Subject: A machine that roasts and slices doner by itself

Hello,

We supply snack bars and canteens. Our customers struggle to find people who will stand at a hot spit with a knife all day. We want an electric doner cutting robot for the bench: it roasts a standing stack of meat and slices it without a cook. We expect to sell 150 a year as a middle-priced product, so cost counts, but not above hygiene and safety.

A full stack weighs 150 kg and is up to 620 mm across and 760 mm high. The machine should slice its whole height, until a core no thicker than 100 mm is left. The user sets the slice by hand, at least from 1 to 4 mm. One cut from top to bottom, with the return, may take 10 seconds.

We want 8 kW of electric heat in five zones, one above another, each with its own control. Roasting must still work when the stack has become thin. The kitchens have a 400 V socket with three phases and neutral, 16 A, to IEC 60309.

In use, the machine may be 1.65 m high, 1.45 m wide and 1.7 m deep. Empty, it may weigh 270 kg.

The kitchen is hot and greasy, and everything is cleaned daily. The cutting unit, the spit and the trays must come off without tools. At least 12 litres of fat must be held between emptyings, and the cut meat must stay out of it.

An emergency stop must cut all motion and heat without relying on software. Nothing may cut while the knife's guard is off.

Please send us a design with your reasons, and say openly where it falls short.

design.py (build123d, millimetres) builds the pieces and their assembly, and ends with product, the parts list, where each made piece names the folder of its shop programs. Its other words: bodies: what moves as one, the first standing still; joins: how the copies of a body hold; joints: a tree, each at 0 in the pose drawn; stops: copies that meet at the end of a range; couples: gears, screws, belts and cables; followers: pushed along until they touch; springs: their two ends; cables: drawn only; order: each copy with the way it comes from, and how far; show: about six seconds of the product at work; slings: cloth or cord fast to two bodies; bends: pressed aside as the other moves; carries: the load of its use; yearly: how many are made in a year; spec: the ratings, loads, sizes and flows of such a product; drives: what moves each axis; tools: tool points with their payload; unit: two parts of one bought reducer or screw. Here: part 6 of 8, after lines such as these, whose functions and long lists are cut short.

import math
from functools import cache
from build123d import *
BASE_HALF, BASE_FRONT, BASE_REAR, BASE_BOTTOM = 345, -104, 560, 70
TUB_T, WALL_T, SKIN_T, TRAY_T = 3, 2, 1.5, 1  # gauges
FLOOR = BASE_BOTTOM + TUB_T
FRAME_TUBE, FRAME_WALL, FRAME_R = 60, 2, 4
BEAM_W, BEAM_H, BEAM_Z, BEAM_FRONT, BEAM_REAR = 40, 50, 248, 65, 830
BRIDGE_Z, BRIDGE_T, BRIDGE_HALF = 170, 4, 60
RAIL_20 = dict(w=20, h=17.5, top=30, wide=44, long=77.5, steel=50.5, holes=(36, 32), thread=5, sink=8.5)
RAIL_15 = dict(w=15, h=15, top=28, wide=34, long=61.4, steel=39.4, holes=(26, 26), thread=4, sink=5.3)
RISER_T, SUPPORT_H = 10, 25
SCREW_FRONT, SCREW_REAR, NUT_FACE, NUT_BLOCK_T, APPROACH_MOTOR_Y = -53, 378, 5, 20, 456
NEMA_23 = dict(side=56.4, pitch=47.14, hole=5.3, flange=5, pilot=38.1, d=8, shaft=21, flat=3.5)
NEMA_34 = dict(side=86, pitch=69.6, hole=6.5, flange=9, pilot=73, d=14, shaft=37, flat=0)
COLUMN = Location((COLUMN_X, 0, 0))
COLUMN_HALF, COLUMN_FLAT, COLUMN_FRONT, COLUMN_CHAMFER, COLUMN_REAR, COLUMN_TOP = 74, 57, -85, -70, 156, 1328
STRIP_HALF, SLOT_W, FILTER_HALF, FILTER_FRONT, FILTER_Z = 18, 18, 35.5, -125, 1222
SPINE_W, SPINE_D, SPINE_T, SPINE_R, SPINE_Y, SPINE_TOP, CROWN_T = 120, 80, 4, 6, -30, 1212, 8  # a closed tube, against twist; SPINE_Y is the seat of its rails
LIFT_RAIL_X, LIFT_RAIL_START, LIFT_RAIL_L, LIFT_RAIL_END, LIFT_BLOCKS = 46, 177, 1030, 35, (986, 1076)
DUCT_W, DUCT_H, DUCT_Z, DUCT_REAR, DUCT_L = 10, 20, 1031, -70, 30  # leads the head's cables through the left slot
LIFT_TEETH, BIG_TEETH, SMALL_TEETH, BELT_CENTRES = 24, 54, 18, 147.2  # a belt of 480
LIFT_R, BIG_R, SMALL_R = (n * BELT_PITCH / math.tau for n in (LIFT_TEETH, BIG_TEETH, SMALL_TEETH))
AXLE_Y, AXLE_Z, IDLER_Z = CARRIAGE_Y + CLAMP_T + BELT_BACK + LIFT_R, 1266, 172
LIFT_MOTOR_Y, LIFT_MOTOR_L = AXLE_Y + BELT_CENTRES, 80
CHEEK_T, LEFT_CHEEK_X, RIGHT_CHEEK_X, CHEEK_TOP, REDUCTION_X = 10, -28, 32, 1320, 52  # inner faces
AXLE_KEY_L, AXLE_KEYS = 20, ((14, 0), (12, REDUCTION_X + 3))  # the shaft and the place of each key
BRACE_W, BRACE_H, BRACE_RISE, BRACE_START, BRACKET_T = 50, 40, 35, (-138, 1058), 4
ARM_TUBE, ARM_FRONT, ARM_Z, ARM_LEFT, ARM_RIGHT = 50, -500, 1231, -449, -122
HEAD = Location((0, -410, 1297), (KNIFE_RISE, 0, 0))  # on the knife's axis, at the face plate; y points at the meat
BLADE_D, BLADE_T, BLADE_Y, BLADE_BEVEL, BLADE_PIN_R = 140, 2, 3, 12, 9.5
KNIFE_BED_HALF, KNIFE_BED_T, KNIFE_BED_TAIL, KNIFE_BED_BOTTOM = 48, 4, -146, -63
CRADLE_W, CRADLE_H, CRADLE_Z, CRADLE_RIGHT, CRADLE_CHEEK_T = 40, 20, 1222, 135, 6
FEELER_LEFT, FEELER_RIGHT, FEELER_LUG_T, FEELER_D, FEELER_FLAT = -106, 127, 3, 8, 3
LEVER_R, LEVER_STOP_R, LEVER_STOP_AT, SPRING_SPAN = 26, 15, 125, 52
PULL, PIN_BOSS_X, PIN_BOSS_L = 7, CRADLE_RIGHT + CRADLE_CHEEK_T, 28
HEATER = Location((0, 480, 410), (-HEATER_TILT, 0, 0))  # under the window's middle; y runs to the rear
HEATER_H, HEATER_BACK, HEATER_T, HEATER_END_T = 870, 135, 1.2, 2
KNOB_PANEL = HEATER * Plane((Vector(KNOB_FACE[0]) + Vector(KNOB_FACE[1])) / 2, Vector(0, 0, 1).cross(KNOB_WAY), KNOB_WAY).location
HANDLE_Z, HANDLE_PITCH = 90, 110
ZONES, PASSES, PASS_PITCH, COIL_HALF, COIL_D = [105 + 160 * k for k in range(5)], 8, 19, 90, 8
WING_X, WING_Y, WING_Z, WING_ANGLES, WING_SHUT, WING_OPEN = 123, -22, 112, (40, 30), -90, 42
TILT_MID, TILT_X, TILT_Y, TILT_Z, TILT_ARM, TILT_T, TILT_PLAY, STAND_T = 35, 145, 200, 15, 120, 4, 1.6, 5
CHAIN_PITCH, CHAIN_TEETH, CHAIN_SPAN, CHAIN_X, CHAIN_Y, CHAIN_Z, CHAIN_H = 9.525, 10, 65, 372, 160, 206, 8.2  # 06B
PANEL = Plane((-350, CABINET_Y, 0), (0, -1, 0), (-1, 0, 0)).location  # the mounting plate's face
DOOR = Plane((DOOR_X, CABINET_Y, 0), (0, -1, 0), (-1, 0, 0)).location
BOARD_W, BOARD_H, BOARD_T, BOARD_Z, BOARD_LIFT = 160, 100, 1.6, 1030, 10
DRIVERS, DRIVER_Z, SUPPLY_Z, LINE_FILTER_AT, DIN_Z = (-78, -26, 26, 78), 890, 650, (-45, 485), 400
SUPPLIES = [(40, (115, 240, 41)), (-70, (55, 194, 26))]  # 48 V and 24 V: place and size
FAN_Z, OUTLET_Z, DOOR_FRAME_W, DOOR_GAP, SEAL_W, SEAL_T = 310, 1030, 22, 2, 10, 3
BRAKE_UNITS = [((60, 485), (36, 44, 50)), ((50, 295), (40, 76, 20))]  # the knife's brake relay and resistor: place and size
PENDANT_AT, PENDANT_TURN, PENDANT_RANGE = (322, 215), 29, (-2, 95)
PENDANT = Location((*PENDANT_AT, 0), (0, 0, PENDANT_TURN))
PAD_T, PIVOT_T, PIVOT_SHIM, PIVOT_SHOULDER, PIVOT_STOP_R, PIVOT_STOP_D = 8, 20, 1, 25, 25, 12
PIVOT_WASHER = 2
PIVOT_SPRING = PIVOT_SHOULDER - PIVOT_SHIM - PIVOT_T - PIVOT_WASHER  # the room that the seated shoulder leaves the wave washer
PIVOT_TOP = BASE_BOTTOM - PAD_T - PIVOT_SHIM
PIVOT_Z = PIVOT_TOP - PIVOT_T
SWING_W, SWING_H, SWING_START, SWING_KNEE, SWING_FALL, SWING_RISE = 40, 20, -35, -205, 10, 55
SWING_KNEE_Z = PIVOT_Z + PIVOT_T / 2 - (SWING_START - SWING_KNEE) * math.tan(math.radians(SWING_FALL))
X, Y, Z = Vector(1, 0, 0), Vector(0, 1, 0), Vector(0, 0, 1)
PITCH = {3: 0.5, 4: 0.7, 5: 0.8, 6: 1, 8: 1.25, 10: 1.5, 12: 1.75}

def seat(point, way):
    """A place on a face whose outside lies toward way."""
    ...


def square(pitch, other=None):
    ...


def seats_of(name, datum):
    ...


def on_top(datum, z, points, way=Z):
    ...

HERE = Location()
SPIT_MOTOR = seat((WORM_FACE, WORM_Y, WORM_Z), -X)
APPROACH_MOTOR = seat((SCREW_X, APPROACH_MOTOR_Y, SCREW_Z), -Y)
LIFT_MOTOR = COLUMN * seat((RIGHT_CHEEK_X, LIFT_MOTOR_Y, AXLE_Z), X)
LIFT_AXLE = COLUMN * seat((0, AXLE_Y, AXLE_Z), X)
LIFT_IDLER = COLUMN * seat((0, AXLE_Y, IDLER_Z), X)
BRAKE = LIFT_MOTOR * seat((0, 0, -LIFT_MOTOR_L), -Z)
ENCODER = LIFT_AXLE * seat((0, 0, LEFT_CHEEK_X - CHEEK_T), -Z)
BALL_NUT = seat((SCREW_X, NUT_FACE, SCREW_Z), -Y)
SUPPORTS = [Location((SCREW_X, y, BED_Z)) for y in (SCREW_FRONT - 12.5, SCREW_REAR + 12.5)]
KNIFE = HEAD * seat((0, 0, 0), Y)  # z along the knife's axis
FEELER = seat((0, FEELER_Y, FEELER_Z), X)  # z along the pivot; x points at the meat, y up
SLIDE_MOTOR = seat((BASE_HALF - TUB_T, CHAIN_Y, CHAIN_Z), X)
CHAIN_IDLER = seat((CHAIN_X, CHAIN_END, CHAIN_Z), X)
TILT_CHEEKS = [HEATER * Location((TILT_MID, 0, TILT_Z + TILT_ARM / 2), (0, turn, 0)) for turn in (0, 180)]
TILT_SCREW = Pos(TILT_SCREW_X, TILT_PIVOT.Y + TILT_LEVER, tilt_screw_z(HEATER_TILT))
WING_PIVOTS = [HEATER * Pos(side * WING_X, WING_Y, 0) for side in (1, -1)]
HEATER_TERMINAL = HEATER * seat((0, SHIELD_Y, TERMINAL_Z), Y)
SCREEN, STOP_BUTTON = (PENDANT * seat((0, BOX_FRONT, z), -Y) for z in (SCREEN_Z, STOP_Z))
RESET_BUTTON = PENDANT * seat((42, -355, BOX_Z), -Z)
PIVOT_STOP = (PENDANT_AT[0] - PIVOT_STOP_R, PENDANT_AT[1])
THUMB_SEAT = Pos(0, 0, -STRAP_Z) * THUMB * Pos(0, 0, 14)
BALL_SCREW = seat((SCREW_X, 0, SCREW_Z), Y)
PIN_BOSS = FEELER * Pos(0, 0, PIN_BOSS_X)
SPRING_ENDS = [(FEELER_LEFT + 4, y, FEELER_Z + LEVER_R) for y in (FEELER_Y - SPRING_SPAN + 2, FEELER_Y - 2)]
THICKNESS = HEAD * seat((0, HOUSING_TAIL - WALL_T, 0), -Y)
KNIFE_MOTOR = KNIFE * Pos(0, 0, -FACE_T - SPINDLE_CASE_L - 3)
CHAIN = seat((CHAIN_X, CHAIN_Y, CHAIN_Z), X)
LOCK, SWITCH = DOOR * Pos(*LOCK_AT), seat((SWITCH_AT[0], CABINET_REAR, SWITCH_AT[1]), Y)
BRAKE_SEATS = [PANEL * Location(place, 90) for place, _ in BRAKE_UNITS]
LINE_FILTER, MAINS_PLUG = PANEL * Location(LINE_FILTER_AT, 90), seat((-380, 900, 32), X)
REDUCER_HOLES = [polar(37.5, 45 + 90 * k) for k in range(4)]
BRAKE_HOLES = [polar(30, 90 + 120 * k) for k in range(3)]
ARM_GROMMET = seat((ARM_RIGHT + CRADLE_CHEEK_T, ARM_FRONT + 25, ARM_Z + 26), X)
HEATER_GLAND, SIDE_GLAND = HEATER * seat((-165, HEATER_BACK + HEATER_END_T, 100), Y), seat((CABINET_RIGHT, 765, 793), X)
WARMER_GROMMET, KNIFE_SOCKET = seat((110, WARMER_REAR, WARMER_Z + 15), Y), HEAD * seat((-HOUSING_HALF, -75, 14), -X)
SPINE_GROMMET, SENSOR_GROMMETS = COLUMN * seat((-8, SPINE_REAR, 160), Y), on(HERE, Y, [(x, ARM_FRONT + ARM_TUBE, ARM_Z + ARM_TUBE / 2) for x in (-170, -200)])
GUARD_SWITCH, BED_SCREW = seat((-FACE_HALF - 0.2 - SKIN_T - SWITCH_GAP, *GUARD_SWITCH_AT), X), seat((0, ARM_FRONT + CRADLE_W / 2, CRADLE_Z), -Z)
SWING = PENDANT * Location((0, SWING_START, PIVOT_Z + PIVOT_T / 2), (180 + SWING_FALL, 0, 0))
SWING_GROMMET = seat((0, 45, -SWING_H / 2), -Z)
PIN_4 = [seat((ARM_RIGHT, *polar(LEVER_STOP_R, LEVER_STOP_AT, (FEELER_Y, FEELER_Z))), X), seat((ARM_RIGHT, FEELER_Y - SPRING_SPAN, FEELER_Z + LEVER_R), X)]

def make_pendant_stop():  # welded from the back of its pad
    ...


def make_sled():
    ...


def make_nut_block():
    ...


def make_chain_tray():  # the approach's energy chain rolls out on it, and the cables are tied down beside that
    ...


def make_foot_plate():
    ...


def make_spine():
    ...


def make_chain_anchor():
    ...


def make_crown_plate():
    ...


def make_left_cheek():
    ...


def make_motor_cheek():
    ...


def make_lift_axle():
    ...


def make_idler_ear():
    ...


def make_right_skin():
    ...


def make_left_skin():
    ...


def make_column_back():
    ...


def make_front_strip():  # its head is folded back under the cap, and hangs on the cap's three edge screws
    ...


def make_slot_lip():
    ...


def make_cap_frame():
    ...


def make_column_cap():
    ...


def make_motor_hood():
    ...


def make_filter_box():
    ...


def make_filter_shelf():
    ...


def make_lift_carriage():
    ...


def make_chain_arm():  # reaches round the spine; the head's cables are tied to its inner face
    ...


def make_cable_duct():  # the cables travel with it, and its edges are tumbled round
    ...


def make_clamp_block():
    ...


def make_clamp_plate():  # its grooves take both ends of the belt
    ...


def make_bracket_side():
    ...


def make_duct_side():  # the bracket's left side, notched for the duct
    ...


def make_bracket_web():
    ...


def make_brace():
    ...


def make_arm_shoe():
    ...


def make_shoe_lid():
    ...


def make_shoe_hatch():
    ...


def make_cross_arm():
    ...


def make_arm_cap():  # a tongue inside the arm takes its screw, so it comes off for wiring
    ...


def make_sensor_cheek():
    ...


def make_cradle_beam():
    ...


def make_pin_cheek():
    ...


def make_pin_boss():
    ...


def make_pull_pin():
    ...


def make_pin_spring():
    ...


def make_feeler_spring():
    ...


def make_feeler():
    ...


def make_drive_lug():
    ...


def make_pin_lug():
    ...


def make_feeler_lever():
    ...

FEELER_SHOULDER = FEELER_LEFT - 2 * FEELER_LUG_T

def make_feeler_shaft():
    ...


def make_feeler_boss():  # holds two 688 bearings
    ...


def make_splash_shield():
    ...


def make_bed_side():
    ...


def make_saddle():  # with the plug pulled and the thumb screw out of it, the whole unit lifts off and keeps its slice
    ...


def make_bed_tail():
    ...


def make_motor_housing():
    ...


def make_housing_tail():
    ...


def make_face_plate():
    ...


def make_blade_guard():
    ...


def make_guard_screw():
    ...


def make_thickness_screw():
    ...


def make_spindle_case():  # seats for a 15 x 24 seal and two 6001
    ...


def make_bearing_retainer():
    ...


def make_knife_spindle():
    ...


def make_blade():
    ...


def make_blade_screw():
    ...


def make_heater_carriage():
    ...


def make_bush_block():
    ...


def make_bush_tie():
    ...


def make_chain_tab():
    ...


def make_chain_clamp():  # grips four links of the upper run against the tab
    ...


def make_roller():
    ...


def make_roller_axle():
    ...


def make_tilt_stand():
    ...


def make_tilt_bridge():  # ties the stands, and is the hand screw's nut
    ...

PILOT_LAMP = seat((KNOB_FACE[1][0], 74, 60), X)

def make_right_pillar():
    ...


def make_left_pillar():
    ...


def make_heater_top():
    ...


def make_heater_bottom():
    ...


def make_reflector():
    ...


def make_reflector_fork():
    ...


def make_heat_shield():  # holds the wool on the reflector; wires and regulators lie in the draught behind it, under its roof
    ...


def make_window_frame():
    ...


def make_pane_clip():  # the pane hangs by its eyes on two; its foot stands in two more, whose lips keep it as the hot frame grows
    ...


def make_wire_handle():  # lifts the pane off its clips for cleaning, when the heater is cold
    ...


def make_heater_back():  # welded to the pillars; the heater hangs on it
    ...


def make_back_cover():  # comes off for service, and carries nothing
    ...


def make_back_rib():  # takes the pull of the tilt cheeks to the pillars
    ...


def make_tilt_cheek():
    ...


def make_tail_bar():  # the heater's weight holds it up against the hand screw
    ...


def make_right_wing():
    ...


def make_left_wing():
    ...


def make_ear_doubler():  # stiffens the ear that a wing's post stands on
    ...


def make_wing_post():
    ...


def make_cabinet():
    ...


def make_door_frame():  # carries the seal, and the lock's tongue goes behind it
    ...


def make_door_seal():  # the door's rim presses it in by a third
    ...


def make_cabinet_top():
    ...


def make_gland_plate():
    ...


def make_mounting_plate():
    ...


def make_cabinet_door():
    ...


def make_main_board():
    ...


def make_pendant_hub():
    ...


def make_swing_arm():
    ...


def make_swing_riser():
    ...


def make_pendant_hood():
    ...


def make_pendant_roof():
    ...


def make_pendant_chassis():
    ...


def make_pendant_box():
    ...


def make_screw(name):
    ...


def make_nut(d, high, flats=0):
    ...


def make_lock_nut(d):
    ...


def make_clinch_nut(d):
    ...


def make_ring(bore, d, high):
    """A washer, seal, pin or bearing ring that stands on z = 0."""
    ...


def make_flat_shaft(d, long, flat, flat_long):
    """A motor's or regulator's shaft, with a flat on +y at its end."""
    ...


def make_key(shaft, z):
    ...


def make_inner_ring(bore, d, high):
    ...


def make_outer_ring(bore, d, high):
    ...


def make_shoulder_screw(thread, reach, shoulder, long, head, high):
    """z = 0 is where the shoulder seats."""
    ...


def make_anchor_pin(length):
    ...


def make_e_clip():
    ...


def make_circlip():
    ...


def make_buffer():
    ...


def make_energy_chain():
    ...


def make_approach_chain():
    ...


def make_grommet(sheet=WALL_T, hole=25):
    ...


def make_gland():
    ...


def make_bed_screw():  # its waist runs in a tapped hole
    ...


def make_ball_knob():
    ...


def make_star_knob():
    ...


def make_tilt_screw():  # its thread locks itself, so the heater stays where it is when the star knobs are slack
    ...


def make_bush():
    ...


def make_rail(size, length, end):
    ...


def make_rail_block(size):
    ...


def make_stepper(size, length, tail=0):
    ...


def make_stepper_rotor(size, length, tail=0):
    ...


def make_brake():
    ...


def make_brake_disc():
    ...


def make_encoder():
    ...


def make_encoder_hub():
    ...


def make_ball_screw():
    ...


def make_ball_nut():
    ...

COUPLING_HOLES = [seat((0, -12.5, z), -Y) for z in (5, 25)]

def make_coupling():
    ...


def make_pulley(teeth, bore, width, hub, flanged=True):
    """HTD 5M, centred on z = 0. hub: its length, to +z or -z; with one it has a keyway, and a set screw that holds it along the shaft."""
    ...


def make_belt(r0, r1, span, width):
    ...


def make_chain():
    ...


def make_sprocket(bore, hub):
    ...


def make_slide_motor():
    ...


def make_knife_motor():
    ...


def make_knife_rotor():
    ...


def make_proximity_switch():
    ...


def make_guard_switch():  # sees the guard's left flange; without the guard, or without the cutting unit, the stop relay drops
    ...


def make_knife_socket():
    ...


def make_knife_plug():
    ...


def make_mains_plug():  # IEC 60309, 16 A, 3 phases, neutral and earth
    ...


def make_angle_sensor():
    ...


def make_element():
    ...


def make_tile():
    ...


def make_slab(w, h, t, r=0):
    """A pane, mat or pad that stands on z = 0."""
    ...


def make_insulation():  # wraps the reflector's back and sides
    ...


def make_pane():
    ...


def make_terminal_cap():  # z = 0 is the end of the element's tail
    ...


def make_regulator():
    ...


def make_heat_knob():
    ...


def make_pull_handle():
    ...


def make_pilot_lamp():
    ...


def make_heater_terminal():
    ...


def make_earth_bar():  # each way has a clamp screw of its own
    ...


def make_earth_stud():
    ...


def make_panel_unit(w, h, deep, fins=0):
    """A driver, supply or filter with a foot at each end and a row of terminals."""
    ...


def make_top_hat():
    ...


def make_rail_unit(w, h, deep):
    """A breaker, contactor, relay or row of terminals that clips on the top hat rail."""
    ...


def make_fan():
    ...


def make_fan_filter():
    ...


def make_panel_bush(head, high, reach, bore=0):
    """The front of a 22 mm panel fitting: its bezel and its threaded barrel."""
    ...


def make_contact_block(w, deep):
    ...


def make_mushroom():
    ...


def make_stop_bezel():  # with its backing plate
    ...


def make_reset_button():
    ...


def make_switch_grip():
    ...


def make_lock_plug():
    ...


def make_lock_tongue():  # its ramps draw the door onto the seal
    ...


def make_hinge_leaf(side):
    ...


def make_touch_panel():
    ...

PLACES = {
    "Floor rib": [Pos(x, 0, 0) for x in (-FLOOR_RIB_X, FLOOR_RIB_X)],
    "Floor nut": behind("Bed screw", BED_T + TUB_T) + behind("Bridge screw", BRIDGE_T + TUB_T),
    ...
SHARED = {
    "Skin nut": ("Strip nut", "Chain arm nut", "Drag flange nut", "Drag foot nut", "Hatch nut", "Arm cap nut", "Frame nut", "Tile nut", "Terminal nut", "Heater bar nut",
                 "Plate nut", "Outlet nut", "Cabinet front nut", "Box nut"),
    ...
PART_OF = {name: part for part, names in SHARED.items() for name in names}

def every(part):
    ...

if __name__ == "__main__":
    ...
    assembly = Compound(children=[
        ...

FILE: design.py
        SUPPORTS[1] * seat((0, -12.5, RISER_T + SUPPORT_H), Y) * make_ring(12, 18, 25),  # Rear support ring-1
        BALL_SCREW * make_ball_screw(),  # Ball screw-1
        BALL_NUT * make_ball_nut(),  # Ball nut-1
        *[place * make_nut(12, 6) for place in every("Screw lock nut")],  # Screw lock nut
        BALL_SCREW * Pos(0, 0, SCREW_REAR + 36) * make_coupling(),  # Coupling-1
        *[place * make_screw("Coupling screw") for place in PLACES["Coupling screw"]],  # Coupling screw
        APPROACH_MOTOR * make_stepper(NEMA_23, 76),  # Approach motor-1
        APPROACH_MOTOR * make_stepper_rotor(NEMA_23, 76),  # Approach rotor-1
        *[place * make_buffer() for place in every("Buffer")],  # Buffer
        *[place * make_proximity_switch() for place in every("End switch")],  # End switch
        *[place * make_nut(8, 4) for place in every("Switch nut")],  # Switch nut
        make_sled(),  # Sled-1
        make_nut_block(),  # Nut block-1
        make_chain_tray(),  # Chain tray-1
        COLUMN * make_approach_chain(),  # Approach chain-1
        *[place * make_screw("Sled screw") for place in PLACES["Sled screw"]],  # Sled screw
        *[place * make_screw("Nut screw") for place in PLACES["Nut screw"]],  # Nut screw
        *[place * make_screw("Nut block screw") for place in PLACES["Nut block screw"]],  # Nut block screw
        COLUMN * make_foot_plate(),  # Foot plate-1
        COLUMN * make_spine(),  # Spine-1
        COLUMN * make_crown_plate(),  # Crown plate-1
        COLUMN * make_left_cheek(),  # Left cheek-1
        COLUMN * make_motor_cheek(),  # Motor cheek-1
        COLUMN * make_right_skin(),  # Right skin-1
        COLUMN * make_left_skin(),  # Left skin-1
        COLUMN * make_column_back(),  # Column back-1
        COLUMN * make_front_strip(),  # Front strip-1
        COLUMN * make_cap_frame(),  # Cap frame-1
        COLUMN * make_column_cap(),  # Column cap-1
        COLUMN * make_motor_hood(),  # Motor hood-1
        COLUMN * make_filter_box(),  # Filter box-1
        COLUMN * make_filter_shelf(),  # Filter shelf-1
        *[place * make_idler_ear() for place in PLACES["Idler ear"]],  # Idler ear
        *[place * make_slot_lip() for place in PLACES["Slot lip"]],  # Slot lip
        *[place * make_screw("Foot plate screw") for place in PLACES["Foot plate screw"]],  # Foot plate screw
        *[place * make_screw("Lift rail screw") for place in PLACES["Lift rail screw"]],  # Lift rail screw
        *[place * make_screw("Lift idler screw") for place in PLACES["Lift idler screw"]],  # Lift idler screw
        *[place * make_screw("Cheek screw") for place in PLACES["Cheek screw"]],  # Cheek screw
        *[place * make_screw("Lift motor screw") for place in PLACES["Lift motor screw"]],  # Lift motor screw
        *[place * make_screw("Brake screw") for place in PLACES["Brake screw"]],  # Brake screw
        *[place * make_screw("Encoder screw") for place in PLACES["Encoder screw"]],  # Encoder screw
        *[place * make_screw("Cap frame screw") for place in PLACES["Cap frame screw"]],  # Cap frame screw
        *[place * make_screw("Cap screw") for place in PLACES["Cap screw"]],  # Cap screw
        *[place * make_screw("Cap bolt") for place in PLACES["Cap bolt"]],  # Cap bolt
        *[place * make_screw("Column back screw") for place in every("Column back screw")],  # Column back screw
        *[place * make_screw("Skin screw") for place in every("Skin screw")],  # Skin screw
        *[place * make_screw("Skin foot screw") for place in PLACES["Skin foot screw"]],  # Skin foot screw
        *[place * make_clinch_nut(4) for place in every("Skin nut")],  # Skin nut
        *[place * make_lock_nut(6) for place in every("Lift motor nut")],  # Lift motor nut
        COLUMN * Pos(0, COLUMN_FRONT - 15, FILTER_Z + WALL_T) * make_slab(66, 29, 20),  # Filter mat-1

        SPINE_GROMMET * make_grommet(SPINE_T),  # Spine grommet-1
        *[place * make_rail(RAIL_15, LIFT_RAIL_L, LIFT_RAIL_END) for place in PLACES["Lift rail"]],  # Lift rail
        *[place * make_rail_block(RAIL_15) for place in PLACES["Lift block"]],  # Lift block
        LIFT_MOTOR * make_stepper(NEMA_34, LIFT_MOTOR_L, 17),  # Lift motor-1
        LIFT_MOTOR * make_stepper_rotor(NEMA_34, LIFT_MOTOR_L, 17),  # Lift rotor-1
        BRAKE * make_brake(),  # Brake-1
        BRAKE * make_brake_disc(),  # Brake disc-1
        ENCODER * make_encoder(),  # Encoder-1
        ENCODER * make_encoder_hub(),  # Encoder hub-1
        *[place * make_screw("Encoder set screw") for place in PLACES["Encoder set screw"]],  # Encoder set screw
        LIFT_AXLE * make_lift_axle(),  # Lift axle-1
        LIFT_AXLE * make_key(*AXLE_KEYS[0]),  # Lift pulley key-1
        LIFT_AXLE * make_key(*AXLE_KEYS[1]),  # Big pulley key-1
        *[place * make_inner_ring(12, 28, 8) for place in PLACES["Axle bearing inner"]],  # Axle bearing inner
        *[place * make_outer_ring(12, 28, 8) for place in PLACES["Axle bearing outer"]],  # Axle bearing outer
        LIFT_AXLE * make_pulley(LIFT_TEETH, 14, 26, -13),  # Lift pulley-1
        LIFT_AXLE * Pos(0, 0, REDUCTION_X) * make_pulley(BIG_TEETH, 12, 16, 8, False),  # Big pulley-1
        LIFT_MOTOR * Pos(0, 0, REDUCTION_X - RIGHT_CHEEK_X) * make_pulley(SMALL_TEETH, 14, 16, 8),  # Motor pulley-1
        *[place * make_screw("Axle set screw") for place in every("Axle set screw")],  # Axle set screw
        LIFT_IDLER * make_pulley(LIFT_TEETH, 12.1, 26, 0),  # Lift idler-1
        LIFT_IDLER * Pos(0, 0, -19) * make_ring(6.1, 12, 38),  # Lift idler sleeve-1
        LIFT_IDLER * Rot(0, 0, 90) * make_belt(LIFT_R, LIFT_R, AXLE_Z - IDLER_Z, 25),  # Lift belt-1
        LIFT_AXLE * Pos(0, 0, REDUCTION_X) * make_belt(BIG_R, SMALL_R, BELT_CENTRES, 15),  # Motor belt-1
        COLUMN * make_lift_carriage(),  # Lift carriage-1
        COLUMN * make_clamp_block(),  # Clamp block-1
        COLUMN * make_clamp_plate(),  # Clamp plate-1
        COLUMN * make_bracket_web(),  # Bracket web-1
        COLUMN * Pos(-(BRACE_W + BRACKET_T) / 2, DUCT_REAR - DUCT_L, DUCT_Z) * make_cable_duct(),  # Cable duct-1
        COLUMN * make_chain_arm(),  # Chain arm-1
        COLUMN * make_chain_anchor(),  # Chain anchor-1
        COLUMN * make_energy_chain(),  # Energy chain-1
        COLUMN * make_bracket_side(),  # Bracket side-1
        COLUMN * make_duct_side(),  # Duct side-1
        COLUMN * Location((0, *BRACE_START), (180 - BRACE_RISE, 0, 0)) * make_brace(),  # Brace-1
        make_arm_shoe(),  # Arm shoe-1
        make_shoe_lid(),  # Shoe lid-1
        make_shoe_hatch(),  # Shoe hatch-1
        make_cross_arm(),  # Cross arm-1
        make_arm_cap(),  # Arm cap-1
        make_sensor_cheek(),  # Sensor cheek-1
        make_cradle_beam(),  # Cradle beam-1
        make_pin_cheek(),  # Pin cheek-1
        make_splash_shield(),  # Splash shield-1
        ARM_GROMMET * make_grommet(CRADLE_CHEEK_T, 13),  # Arm grommet-1
        *[place * make_grommet(FRAME_WALL, 11) for place in PLACES["Sensor grommet"]],  # Sensor grommet
        GUARD_SWITCH * make_guard_switch(),  # Guard switch-1
        PIN_BOSS * make_pin_boss(),  # Pin boss-1
        FEELER * make_feeler_boss(),  # Feeler boss-1
        *[place * make_screw("Carriage screw") for place in PLACES["Carriage screw"]],  # Carriage screw
        *[place * make_screw("Clamp screw") for place in PLACES["Clamp screw"]],  # Clamp screw
        *[place * make_screw("Sensor screw") for place in PLACES["Sensor screw"]],  # Sensor screw
        *[place * make_screw("Shield screw") for place in PLACES["Shield screw"]],  # Shield screw
        PIN_BOSS * make_pull_pin(),  # Pull pin-1
        PIN_BOSS * Pos(0, 0, 1) * make_pin_spring(),  # Pin spring-1
        PIN_BOSS * Pos(0, 0, PIN_BOSS_L) * make_nut(6, 5.2),  # Pin nut-1
        PIN_BOSS * Pos(0, 0, PIN_BOSS_L + 5.2) * make_ball_knob(),  # Ball knob-1
        FEELER * Pos(0, 0, ARM_RIGHT - 14) * make_angle_sensor(),  # Angle sensor-1
        FEELER * Pos(0, 0, ARM_RIGHT - 14.5) * make_ring(0, 6, 2.5),  # Sensor magnet-1
        *[place * make_inner_ring(8, 16, 5) for place in PLACES["Feeler bearing inner"]],  # Feeler bearing inner
        *[place * make_outer_ring(8, 16, 5) for place in PLACES["Feeler bearing outer"]],  # Feeler bearing outer
        PIN_4[0] * make_ring(2.4, 4, 16),  # Stop pin-1
        PIN_4[1] * make_anchor_pin(25),  # Spring pin-1
        seat(SPRING_ENDS[0], Y) * make_feeler_spring(),  # Feeler spring-1
        FEELER * make_feeler(),  # Feeler-1
        FEELER * make_feeler_shaft(),  # Feeler shaft-1
        FEELER * Pos(0, 0, FEELER_SHOULDER) * make_feeler_lever(),  # Feeler lever-1
        FEELER * Pos(0, 0, FEELER_LEFT - FEELER_LUG_T) * make_drive_lug(),  # Drive lug-1
        FEELER * Pos(0, 0, FEELER_RIGHT) * make_pin_lug(),  # Pin lug-1
        FEELER * Pos(0, LEVER_R, FEELER_SHOULDER) * make_anchor_pin(15),  # Lever pin-1
        *[place * make_bed_side() for place in PLACES["Bed side"]],  # Bed side
        HEAD * make_bed_tail(),  # Bed tail-1
        Pos(BED_SCREW.position + CRADLE_H * Z) * make_saddle(),  # Saddle-1
        BED_SCREW * make_bed_screw(),  # Bed thumb screw-1
        *[place * make_shoulder_screw(4, 6, 5.5, 2.5, 8.5, 2.4) for place in PLACES["Guide screw"]],  # Guide screw
        HEAD * seat((0, KNIFE_BED_TAIL, 0), -Y) * make_nut(6, 5.2),  # Thickness nut-1
        HEAD * make_motor_housing(),  # Motor housing-1
        HEAD * make_housing_tail(),  # Housing tail-1
        HEAD * make_face_plate(),  # Face plate-1
        HEAD * make_blade_guard(),  # Blade guard-1
        *[place * make_guard_screw() for place in PLACES["Guard screw"]],  # Guard screw
        *[place * make_screw("Face screw") for place in PLACES["Face screw"]],  # Face screw
        *[place * make_screw("Knife motor screw") for place in PLACES["Knife motor screw"]],  # Knife motor screw
        *[place * make_screw("Spindle plug") for place in PLACES["Spindle plug"]],  # Spindle plug
        *[place * make_shoulder_screw(3, 4.5, 4, 2.5, 7, 1.8) for place in PLACES["Guard pin"]],  # Guard pin
        KNIFE_SOCKET * make_knife_socket(),  # Knife socket-1
        KNIFE_SOCKET * seat((0, 0, -SKIN_T), -Z) * Rot(0, 0, 30) * make_nut(16, 3, 19),  # Socket nut-1
        KNIFE_SOCKET * make_knife_plug(),  # Knife plug-1
        THICKNESS * make_ring(6.4, 12, 0.5),  # Thickness spring-1
        THICKNESS * make_thickness_screw(),  # Thickness screw-1
        THICKNESS * Pos(0, 0, -2.82) * make_e_clip(),  # Thickness clip-1
        KNIFE * make_spindle_case(),  # Spindle case-1
        KNIFE * make_bearing_retainer(),  # Bearing retainer-1
        KNIFE * Pos(0, 0, -10) * make_ring(15, 24, 7),  # Knife seal-1
        *[place * make_inner_ring(12, 28, 8) for place in PLACES["Knife bearing inner"]],  # Knife bearing inner
        *[place * make_outer_ring(12, 28, 8) for place in PLACES["Knife bearing outer"]],  # Knife bearing outer
        KNIFE_MOTOR * make_knife_motor(),  # Knife motor-1
        KNIFE_MOTOR * make_knife_rotor(),  # Knife rotor-1
        KNIFE * make_knife_spindle(),  # Knife spindle-1
        KNIFE * make_blade(),  # Blade-1
        KNIFE * Pos(0, 0, BLADE_Y + BLADE_T) * make_blade_screw(),  # Blade screw-1
        KNIFE * Pos(BLADE_PIN_R, 0, BLADE_Y - 3.2) * make_ring(0, 3, 5),  # Blade pin-1
        *[place * make_screw("Spindle set screw") for place in PLACES["Spindle set screw"]],  # Spindle set screw
        KNIFE * Pos(0, 0, -27.05) * make_circlip(),  # Spindle circlip-1
        SLIDE_MOTOR * make_slide_motor(),  # Slide motor-1
        SLIDE_MOTOR * Pos(0, 0, -24) * make_flat_shaft(10, 57, 4, 25),  # Slide motor shaft-1
        *[place * make_screw("Slide motor screw") for place in PLACES["Slide motor screw"]],  # Slide motor screw
        *[place * make_screw("Chain idler screw") for place in PLACES["Chain idler screw"]],  # Chain idler screw
        CHAIN * make_sprocket(10, 18),  # Sprocket-1
        *[place * make_screw("Sprocket set screw") for place in PLACES["Sprocket set screw"]],  # Sprocket set screw
        CHAIN_IDLER * make_sprocket(12.1, 10),  # Idler sprocket-1
        CHAIN_IDLER * Pos(0, 0, BASE_HALF + 3 - CHAIN_X) * make_ring(6.1, 12, BEAM_W - 6),  # Idler sprocket sleeve-1
        CHAIN * make_chain(),  # Chain-1
        make_heater_carriage(),  # Heater carriage-1
        *[place * make_bush_block() for place in PLACES["Bush block"]],  # Bush block
        make_bush_tie(),  # Bush tie-1
        make_chain_tab(),  # Chain tab-1
        make_chain_clamp(),  # Chain clamp-1
        *[place * make_bush() for place in PLACES["Bush"]],  # Bush
        *[place * make_screw("Bush block bolt") for place in PLACES["Bush block bolt"]],  # Bush block bolt
        *[place * make_screw("Tie bolt") for place in PLACES["Tie bolt"]],  # Tie bolt
        *[place * make_screw("Chain tab screw") for place in every("Chain tab screw")],  # Chain tab screw
        *[place * make_screw("Chain clamp screw") for place in PLACES["Chain clamp screw"]],  # Chain clamp screw
        *[place * make_roller() for place in PLACES["Roller"]],  # Roller
        *[place * make_roller_axle() for place in PLACES["Roller axle"]],  # Roller axle
        *[place * make_nut(8, 6.8) for place in PLACES["Roller nut"]],  # Roller nut
        *[place * make_tilt_stand() for place in PLACES["Tilt stand"]],  # Tilt stand
        make_tilt_bridge(),  # Tilt bridge-1
        TILT_SCREW * make_tilt_screw(),  # Tilt screw-1
        HEATER * make_right_pillar(),  # Right pillar-1
        HEATER * make_left_pillar(),  # Left pillar-1
        HEATER * make_heater_top(),  # Heater top-1
        HEATER * make_heater_bottom(),  # Heater bottom-1
        HEATER * make_reflector(),  # Reflector-1
        *[place * make_reflector_fork() for place in PLACES["Reflector fork"]],  # Reflector fork
        HEATER * make_window_frame(),  # Window frame-1
        HEATER * make_heater_back(),  # Heater back-1
        HEATER * make_back_rib(),  # Back rib-1
        HEATER * make_wire_handle(),  # Wire handle-1
        *[place * make_nut(4, 3.2) for place in every("Handle nut")],  # Handle nut
        *[place * make_tilt_cheek() for place in PLACES["Tilt cheek"]],  # Tilt cheek
        TILT_CHEEKS[0] * make_tail_bar(),  # Tail bar-1
        *[place * make_nut(8, 6.8) for place in PLACES["Tilt nut"]],  # Tilt nut
        *[place * make_shoulder_screw(8, 11, 10, 8, 16, 3.8) for place in PLACES["Tilt pivot"]],  # Tilt pivot
        *[place * make_star_knob() for place in PLACES["Star knob"]],  # Star knob
        HEATER * make_pane(),  # Pane-1
        HEATER * make_back_cover(),  # Back cover-1
        HEATER * make_heat_shield(),  # Heat shield-1
        *[place * make_ring(4.3, 9, 0.8) for place in PLACES["Handle washer"]],  # Handle washer
        *[place * make_ring(8.4, 16, TILT_PLAY) for place in PLACES["Tilt washer"]],  # Tilt washer
        *[place * make_terminal_cap() for place in PLACES["Terminal cap"]],  # Terminal cap
        *[place * make_pane_clip() for place in PLACES["Pane clip"]],  # Pane clip
        *[place * make_element() for place in PLACES["Element"]],  # Element
        *[place * make_tile() for place in PLACES["Tile"]],  # Tile
        HEATER * make_insulation(),  # Insulation-1
        *[place * make_regulator() for place in PLACES["Regulator"]],  # Regulator
        *[place * make_flat_shaft(6, 29, 1.6, 12) for place in PLACES["Regulator spindle"]],  # Regulator spindle
        *[place * make_heat_knob() for place in PLACES["Heat knob"]],  # Heat knob
        KNOB_PANEL * Pos(0, HANDLE_Z, 0) * make_pull_handle(),  # Pull handle-1
        HEATER * PILOT_LAMP * make_pilot_lamp(),  # Pilot lamp-1
        HEATER_TERMINAL * make_heater_terminal(),  # Heater terminal-1
        HEATER_GLAND * make_gland(),  # Heater gland-1
        HEATER_GLAND * seat((0, 0, -HEATER_END_T), -Z) * make_nut(25, 5, 32),  # Heater gland nut-1
        *[place * make_screw("Frame screw") for place in every("Frame screw")],  # Frame screw
        *[place * make_screw("Tile screw") for place in PLACES["Tile screw"]],  # Tile screw
        *[place * make_screw("Handle screw") for place in PLACES["Handle screw"]],  # Handle screw
        *[place * make_screw("Terminal screw") for place in every("Terminal screw")],  # Terminal screw
        *[place * make_screw("Wing post screw") for place in PLACES["Wing post screw"]],  # Wing post screw
        *[place * make_screw("Back screw") for place in PLACES["Back screw"]],  # Back screw
        *[place * make_ear_doubler() for place in PLACES["Ear doubler"]],  # Ear doubler
        *[place * make_wing_post() for place in PLACES["Wing post"]],  # Wing post
        WING_PIVOTS[0] * Rot(0, 0, WING_ANGLES[0]) * make_right_wing(),  # Right wing-1
        WING_PIVOTS[1] * Rot(0, 0, -WING_ANGLES[1]) * make_left_wing(),  # Left wing-1
        *[place * make_ring(5.3, 10, 1) for place in PLACES["Wing washer"]],  # Wing washer
        *[place * make_ring(5.3, 10, 0.5) for place in PLACES["Wing spring"]],  # Wing spring
        *[place * make_shoulder_screw(4, 6, 5, 2.9, 11, 2.4) for place in PLACES["Wing pivot"]],  # Wing pivot
        make_cabinet(),  # Cabinet-1
        make_cabinet_top(),  # Cabinet top-1
        make_gland_plate(),  # Gland plate-1
        make_mounting_plate(),  # Mounting plate-1
        *[place * make_screw("Cabinet bolt") for place in PLACES["Cabinet bolt"]],  # Cabinet bolt
        *[place * make_screw("Board screw") for place in PLACES["Board screw"]],  # Board screw
        *[place * make_screw("Driver screw") for place in every("Driver screw")],  # Driver screw
        *[place * make_screw("Hinge screw") for place in every("Hinge screw")],  # Hinge screw
        PANEL * Pos(0, BOARD_Z, BOARD_LIFT) * make_main_board(),  # Main board-1
        *[place * make_ring(3, 4.2, WALL_T + BOARD_LIFT) for place in PLACES["Standoff"]],  # Standoff
        *[place * make_panel_unit(34, 118, 75, True) for place in PLACES["Stepper driver"]],  # Stepper driver
        PANEL * Pos(DRIVERS[3], DRIVER_Z, 0) * make_panel_unit(34, 118, 60),  # Knife driver-1
        PANEL * Pos(SUPPLIES[0][0], SUPPLY_Z, 0) * make_panel_unit(*SUPPLIES[0][1]),  # Drive supply-1
        PANEL * Pos(SUPPLIES[1][0], SUPPLY_Z, 0) * make_panel_unit(*SUPPLIES[1][1]),  # Control supply-1
        LINE_FILTER * make_panel_unit(50, 90, 40),  # Line filter-1
        PANEL * Pos(0, DIN_Z, 0) * make_top_hat(),  # Top hat-1
        PANEL * Pos(-60, DIN_Z, 0) * make_rail_unit(54, 82, 76),  # Breaker-1
        PANEL * Pos(95, DIN_Z, 0) * make_rail_unit(18, 82, 76),  # Control breaker-1
        PANEL * Pos(-9, DIN_Z, 0) * make_rail_unit(45, 78, 90),  # Contactor-1
        PANEL * Pos(26, DIN_Z, 0) * make_rail_unit(22.5, 96, 110),  # Stop relay-1
        PANEL * Pos(62, DIN_Z, 0) * make_rail_unit(46, 60, 48),  # Terminal row-1
        BRAKE_SEATS[0] * make_panel_unit(*BRAKE_UNITS[0][1]),  # Brake relay-1
        BRAKE_SEATS[1] * make_panel_unit(*BRAKE_UNITS[1][1]),  # Brake resistor-1
        *[place * make_earth_bar() for place in PLACES["Earth bar"]],  # Earth bar
        *[place * make_gland() for place in PLACES["Gland"]],  # Gland
        *[place * make_nut(25, 5, 32) for place in PLACES["Gland nut"]],  # Gland nut
        *[place * make_hinge_leaf(1) for place in PLACES["Fixed leaf"]],  # Fixed leaf
        *[place * make_hinge_leaf(-1) for place in PLACES["Door leaf"]],  # Door leaf
        make_cabinet_door(),  # Cabinet door-1
        *[place * make_screw("Fan screw") for place in PLACES["Fan screw"]],  # Fan screw
        DOOR * Pos(0, FAN_Z, -WALL_T) * make_fan(),  # Fan-1
        *[place * make_fan_filter() for place in PLACES["Fan filter"]],  # Fan filter
        make_door_frame(),  # Door frame-1
        make_door_seal(),  # Door seal-1
        MAINS_PLUG * make_mains_plug(),  # Mains plug-1
        *[place * make_earth_stud() for place in PLACES["Earth stud"]],  # Earth stud
        *[place * make_ring(5.3, 10, 1) for place in every("Stud tag")],  # Stud tag
        *[place * make_nut(5, 4.7) for place in every("Stud nut")],  # Stud nut
        LOCK * make_panel_bush(28, 4, 16, 10.1),  # Lock-1
        LOCK * make_lock_plug(),  # Lock plug-1
        LOCK * make_lock_tongue(),  # Lock tongue-1
        *[place * make_screw("Lock screw") for place in PLACES["Lock screw"]],  # Lock screw
        LOCK * seat((0, 0, -WALL_T), -Z) * make_nut(22, 5, 27),  # Lock nut-1
        *[place * make_slab(19, 19, 5, 2) for place in PLACES["Tie mount"]],  # Tie mount
        SWITCH * make_panel_bush(48, 8, 15),  # Switch bezel-1
        SWITCH * make_switch_grip(),  # Switch grip-1
        SWITCH * Pos(0, 0, -WALL_T) * make_contact_block(50, 56),  # Main switch-1
        seat((*PENDANT_AT, BASE_BOTTOM - PAD_T), -Z) * make_shoulder_screw(10, 16, 12, PIVOT_SHOULDER, 18, 9),  # Pendant pivot-1
        Pos(*PENDANT_AT, FLOOR) * make_nut(10, 5),  # Pendant nut-1
        Pos(*PENDANT_AT, PIVOT_TOP) * make_ring(13, 36, PIVOT_SHIM),  # Pendant washer-1
        Pos(*PENDANT_AT, PIVOT_Z - PIVOT_SPRING) * make_ring(13, 24, PIVOT_SPRING),  # Pendant spring-1
        Pos(*PENDANT_AT, BASE_BOTTOM - PAD_T - PIVOT_SHOULDER) * make_ring(13, 24, PIVOT_WASHER),  # Pendant head washer-1
        Pos(*PIVOT_STOP, 0) * make_pendant_stop(),  # Pendant stop-1
        PENDANT * make_pendant_hub(),  # Pendant hub-1
        PENDANT * make_pendant_hood(),  # Pendant hood-1
        PENDANT * make_pendant_roof(),  # Pendant roof-1
        PENDANT * make_pendant_chassis(),  # Pendant chassis-1
        PENDANT * make_pendant_box(),  # Pendant box-1
        SWING * make_swing_arm(),  # Swing arm-1
        SWING * SWING_GROMMET * make_grommet(FRAME_WALL, 16),  # Swing grommet-1
        PENDANT * Location((0, SWING_KNEE, SWING_KNEE_Z), (180 - SWING_RISE, 0, 0)) * make_swing_riser(),  # Swing riser-1
        SCREEN * make_touch_panel(),  # Touch panel-1
        SCREEN * Pos(0, 0, 4.5) * make_slab(70, 104, 1),  # Screen glass-1
        *[place * make_screw("Screen screw") for place in PLACES["Screen screw"]],  # Screen screw
        RESET_BUTTON * make_reset_button(),  # Reset button-1
        RESET_BUTTON * seat((0, 0, -SKIN_T), -Z) * make_nut(16, 3, 19),  # Reset nut-1
        STOP_BUTTON * make_stop_bezel(),  # Stop bezel-1
        STOP_BUTTON * make_mushroom(),  # Mushroom-1
        STOP_BUTTON * Pos(0, 0, -SKIN_T) * make_contact_block(30, 42),  # Stop contacts-1
    ])


# ---------------------------------------------------------------- the product
STEEL, ALLOY, RUBBER = "stainless steel 304", "aluminium", "black rubber"
BLACK, GREY, LIGHT, RED, YELLOW = "black plastic", "dark grey plastic", "light grey plastic", "#d8382e plastic", "#d4cf2c plastic"
ZONE_NUMBERS = range(1, len(ZONES) + 1)


def xyz(point):
    return [round(c, 3) for c in (point.position if isinstance(point, Location) else Vector(point))]


def way(place):
    return xyz(Plane(place).z_dir)


def male(d, start, end, pitch=0):
    return {"male": True, "d": d, "pitch": pitch or PITCH[d], "from": [0, 0, start], "to": [0, 0, end]}


def female(d, mouth, depth, pitch=0):
    return {"male": False, "d": d, "pitch": pitch or PITCH[d], "from": xyz(mouth), "to": xyz(mouth * Pos(0, 0, -depth))}


def tapped(d, z, points, depth, outside=Z, pitch=0):
    return [female(d, mouth, depth, pitch) for mouth in on_top(HERE, z, points, outside)]


def made(name, material=STEEL, finish="stainless steel", **more):
    return {"folder": name.lower().replace(" ", "_"), "material": material, "finish": finish, **more}


def bought(name, grams=0, finish="stainless steel", **more):
    return {"bought": name, "finish": finish, **({"grams": grams} if grams else {}), **more}


def numbered(name):
    part = PART_OF.get(name, name)
    sets = (part, *SHARED.get(part, ()))
    before = sum(len(PLACES[other]) for other in sets[:sets.index(name)])
    return [f"{part}-{before + k + 1}" for k in range(len(PLACES.get(name, [HERE])))]


def copies(*names):
    """Every copy of these pieces or sets; a name with its number stands for that copy alone."""
    sets = [name.split("-") for name in names]
    return [copy for name, *number in sets for k, copy in enumerate(numbered(name), 1) if number in ([], [str(k)])]


PIECES = {
    # base
    "Base tub": made("Base tub"),
    "Front wall": made("Front wall"),

    "Rear wall": made("Rear wall"),
    "Floor rib": made("Floor rib"),
    "Floor nut": bought("CLINCH M6"),
    "Deck": made("Deck"),
    "Deck seal": made("Deck seal", "rubber NBR", "black rubber"),
    "Deck nut": bought("CLINCH M5"),
    "Foot boss": made("Foot boss"),
    "Foot": bought("levelling foot M12, base 50", 35, GREY),
    "Foot stem": bought("levelling foot M12, base 50", 45, threads=[male(12, 66, 29)]),
    "Foot nut": bought("ISO4032 M12"),
    "Drip pan": made("Drip pan"),
    "Pan rib": made("Pan rib"),
    "Pan collar": made("Pan collar"),
    "Post": made("Post"),
    "Strut": made("Strut"),
    "Top arm": made("Top arm"),
    "Top arm cap": made("Top arm cap"),
    "Strap stud": bought("weld stud M8 x 18, ISO 13918", 7, threads=[male(8, 18, 1)], material=STEEL),
    "Strap": made("Strap"),
    "Strap pad": made("Strap pad"),
    "Strap nut": bought("DIN1587 M8"),
    "Top sleeve": made("Top sleeve", threads=[female(5, THUMB_SEAT, 5)]),
    "Plunger": made("Plunger"),
    "Plunger bush": bought("sintered bronze bush 10 x 12 x 15", 4, "bronze"),
    "Wing screw": bought("wing screw M5 x 14", 12, threads=[male(5, 14, 0)]),
    "Rear leg": made("Rear leg"),
    "Cross member": made("Cross member"),
    "Guide beam": made("Guide beam"),
    "Front lug": made("Front lug"),
    "Rear lug": made("Rear lug"),
    "Guide bar": made("Guide bar"),
    "Track": made("Track"),
    "Pivot pad": made("Pivot pad"),
    "Idler hanger": made("Idler hanger"),
    "Idler cover": made("Idler cover"),
    "Cabinet lug": made("Cabinet lug"),
    "Floor grommet": bought("rubber grommet 20 for a 25 hole in 3 sheet", 4, RUBBER, material="rubber"),
    "Grommet": bought("rubber grommet 20 for a 25 hole in 2 sheet", 4, RUBBER, material="rubber"),
    # meat trays
    "Tray housing": made("Tray housing"),
    "Warmer box": made("Warmer box"),
    "Meat pan": made("Meat pan"),
    "Right pan end": made("Right pan end"),
    "Left pan end": made("Left pan end"),
    "Strainer": made("Strainer"),
    "Pan rail": made("Pan rail"),
    "Drain socket": bought("stainless weld-in waste socket 27 x 15 with a cone seat", 27, material=STEEL),
    "Standpipe": bought("stainless overflow standpipe 22 x 130 with a cone end", 67, material=STEEL),
    "Flare": made("Flare"),
    "Pan lid": made("Pan lid"),
    "Warmer": bought("heating plate 230 V 300 W with thermostat and thermal fuse, IP65", 900, ALLOY),
    "Warmer stud": bought("weld stud M5 x 35, ISO 13918", 5, threads=[male(5, 35, 0.5)], material=STEEL),
    "Warmer spacer": bought("stainless round spacer M5 x 15, plain, outside 10", 6.5),
    "Warmer grommet": bought("strain relief bush 6 for an 11 hole in 1.5 sheet", 1, RUBBER, material="rubber"),
    # spit and its drive
    "Spit bridge": made("Spit bridge"),
    "Spit housing": made("Spit housing", "aluminium 6061-T6", "aluminium"),
    "Reducer": bought("worm gearbox reducer size 40, 30:1, hollow shaft 18, NEMA 23 flange", 1650, ALLOY, threads=tapped(6, BRIDGE_Z, REDUCER_HOLES, 11) + [female(5, place, 10) for place in on_top(SPIT_MOTOR, 0, square(NEMA_23["pitch"]), -Z)]),
    "Reducer wheel": bought("worm gearbox reducer size 40, 30:1, hollow shaft 18, NEMA 23 flange", 450),
    "Reducer worm": bought("worm gearbox reducer size 40, 30:1, hollow shaft 18, NEMA 23 flange", 200),
    "Spit motor": bought("stepper motor NEMA 23 x 112, 3 N m, 4.2 A, IP65", 1152, BLACK),
    "Spit rotor": bought("stepper motor NEMA 23 x 112, 3 N m, 4.2 A, IP65", 448),
    "Taper cup": bought("taper roller bearing 32004", 35),
    "Taper cone": bought("taper roller bearing 32004", 63),
    "Spit bearing inner": bought("BEARING 6005"),
    "Spit bearing outer": bought("BEARING 6005"),
    "Spit seal": bought("shaft seal 25 x 47 x 7 FKM", 14, RUBBER, material="rubber FKM"),
    "Drive hub": made("Drive hub", "stainless steel 420", "stainless steel"),
    "Hub cap": made("Hub cap", "stainless steel 420", "stainless steel"),
    "Spit shaft": made("Spit shaft"),
    "Spit cup": made("Spit cup"),
    "Spit tube": made("Spit tube"),
    "Spit flange": made("Spit flange"),
    "Spit bar": made("Spit bar"),
    "Spit key": bought("parallel key 6 x 6 x 40, DIN 6885", 11),
    "Hub pin": bought("slotted spring pin 6 x 50, ISO 8752", 7),
    "Drive ball": bought("BALL 10"),
    "Centre ball": bought("BALL 8"),
    "Spit tip": made("Spit tip", threads=[male(8, -3, -14)]),
    "Wide plate": made("Wide plate"),
    "Small plate": made("Small plate"),
    # approach axis
    "Rail bed": made("Rail bed"),
    "Riser": made("Riser"),
    "Brush holder": bought("strip brush 590 long, nylon bristles 24, in an aluminium holder", 95, ALLOY),
    "Brush": bought("strip brush 590 long, nylon bristles 24, in an aluminium holder", 25, BLACK, material="PA6", flexible=True),
    "Motor angle": made("Motor angle"),
    "Stop angle": made("Stop angle"),
    "Approach motor nut": bought("ISO7040 M5"),
    "Base rail": bought("profile rail and carriage 20 x 600", 1325),
    "Base block": bought("profile rail and carriage 20 x 600", 300, threads=tapped(5, RAIL_20["top"], square(*RAIL_20["holes"]), 7)),
    "Front support": bought("ball screw support bearing unit BF12", 260, BLACK),
    "Front support ring": bought("ball screw support bearing unit BF12", 35),
    "Rear support": bought("ball screw support bearing unit BK12", 325, BLACK),
    "Rear support ring": bought("ball screw support bearing unit BK12", 35),
    "Ball screw": bought("ball screw and nut 16 x 10", 740, threads=[male(12, SCREW_REAR + 36, SCREW_REAR + 24, 1)]),
    "Ball nut": bought("ball screw and nut 16 x 10", 241),
    "Screw lock nut": bought("ISO4035 M12x1"),
    "Coupling": bought("jaw coupling 25 x 30, bores 10 and 8", 35, ALLOY, threads=[female(4, mouth, 9) for mouth in COUPLING_HOLES]),
    "Approach motor": bought("stepper motor NEMA 23 x 76, 1.9 N m, 2.8 A", 756, BLACK),
    "Approach rotor": bought("stepper motor NEMA 23 x 76, 1.9 N m, 2.8 A", 294),
    "Buffer": bought("rubber buffer 20 x 15, 70 Shore, one stud M6 x 18", 13, RUBBER, threads=[male(6, 0, -18)], material="rubber"),
    "End switch": bought("inductive proximity switch M8, 24 V PNP, range 6 on all metals", 12, threads=[male(8, 0, -24, 1)]),
    "Switch nut": bought("ISO4035 M8x1"),
    "Sled": made("Sled"),
    "Nut block": made("Nut block"),
    "Chain tray": made("Chain tray"),
    "Approach chain": bought("energy chain 13 x 50 inside, radius 55, 410 long, with end brackets and strain relief", 160, BLACK, material="PA6", flexible=True),
    # column
    "Foot plate": made("Foot plate"),
    "Spine": made("Spine"),
    "Crown plate": made("Crown plate"),
    "Left cheek": made("Left cheek"),
    "Motor cheek": made("Motor cheek"),
    "Right skin": made("Right skin"),
    "Left skin": made("Left skin"),
    "Column back": made("Column back"),
    "Front strip": made("Front strip"),
    "Cap frame": made("Cap frame"),
    "Column cap": made("Column cap"),
    "Motor hood": made("Motor hood"),
    "Filter box": made("Filter box"),
    "Filter shelf": made("Filter shelf"),
    "Idler ear": made("Idler ear"),
    "Slot lip": made("Slot lip", "rubber NBR", "black rubber"),
    "Skin nut": bought("CLINCH M4"),
    "Lift motor nut": bought("ISO7040 M6"),
    "Filter mat": bought("filter foam 66 x 29 x 20", 1, GREY, material="foam"),
    "Spine grommet": bought("rubber grommet 20 for a 25 hole in 4 sheet", 4, RUBBER, material="rubber"),
    "Lift rail": bought("profile rail and carriage 15 x 1030", 1490),
    "Lift block": bought("profile rail and carriage 15 x 1030", 180, threads=tapped(4, RAIL_15["top"], square(*RAIL_15["holes"]), 6)),
    "Lift motor": bought("stepper motor NEMA 34 x 80, 4.5 N m, 5.5 A, rear shaft", 1656, BLACK, threads=[female(4, place, 8) for place in on_top(seat((0, 0, -LIFT_MOTOR_L), -Z), 0, BRAKE_HOLES)]),
    "Lift rotor": bought("stepper motor NEMA 34 x 80, 4.5 N m, 5.5 A, rear shaft", 644),
    "Brake": bought("power-off spring brake 24 V 11 W, 4 N m", 380, BLACK),
    "Brake disc": bought("power-off spring brake 24 V 11 W, 4 N m", 60),
    "Encoder": bought("hollow-shaft encoder 12, 1000 lines, 24 V", 70, BLACK),
    "Encoder hub": bought("hollow-shaft encoder 12, 1000 lines, 24 V", 20, threads=[female(3, seats_of("Encoder set screw", ENCODER)[0], 3)]),
    "Lift axle": made("Lift axle"),
    "Lift pulley key": bought("parallel key 5 x 5 x 20, DIN 6885", 4),
    "Big pulley key": bought("parallel key 4 x 4 x 20, DIN 6885", 2.4),
    "Axle bearing inner": bought("BEARING 6001"),
    "Axle bearing outer": bought("BEARING 6001"),
    "Lift pulley": bought("timing pulley HTD 5M, 24 teeth, keyed bore 14", 85, ALLOY, threads=[female(4, seat((0, 12, -20.5), Y), 5)]),
    "Big pulley": bought("timing pulley HTD 5M, 54 teeth, keyed bore 12", 235, ALLOY, threads=[female(4, seat((0, 11, 12), Y), 5)]),
    "Motor pulley": bought("timing pulley HTD 5M, 18 teeth, keyed bore 14", 28, ALLOY, threads=[female(4, seat((0, 12, 13), Y), 5)]),
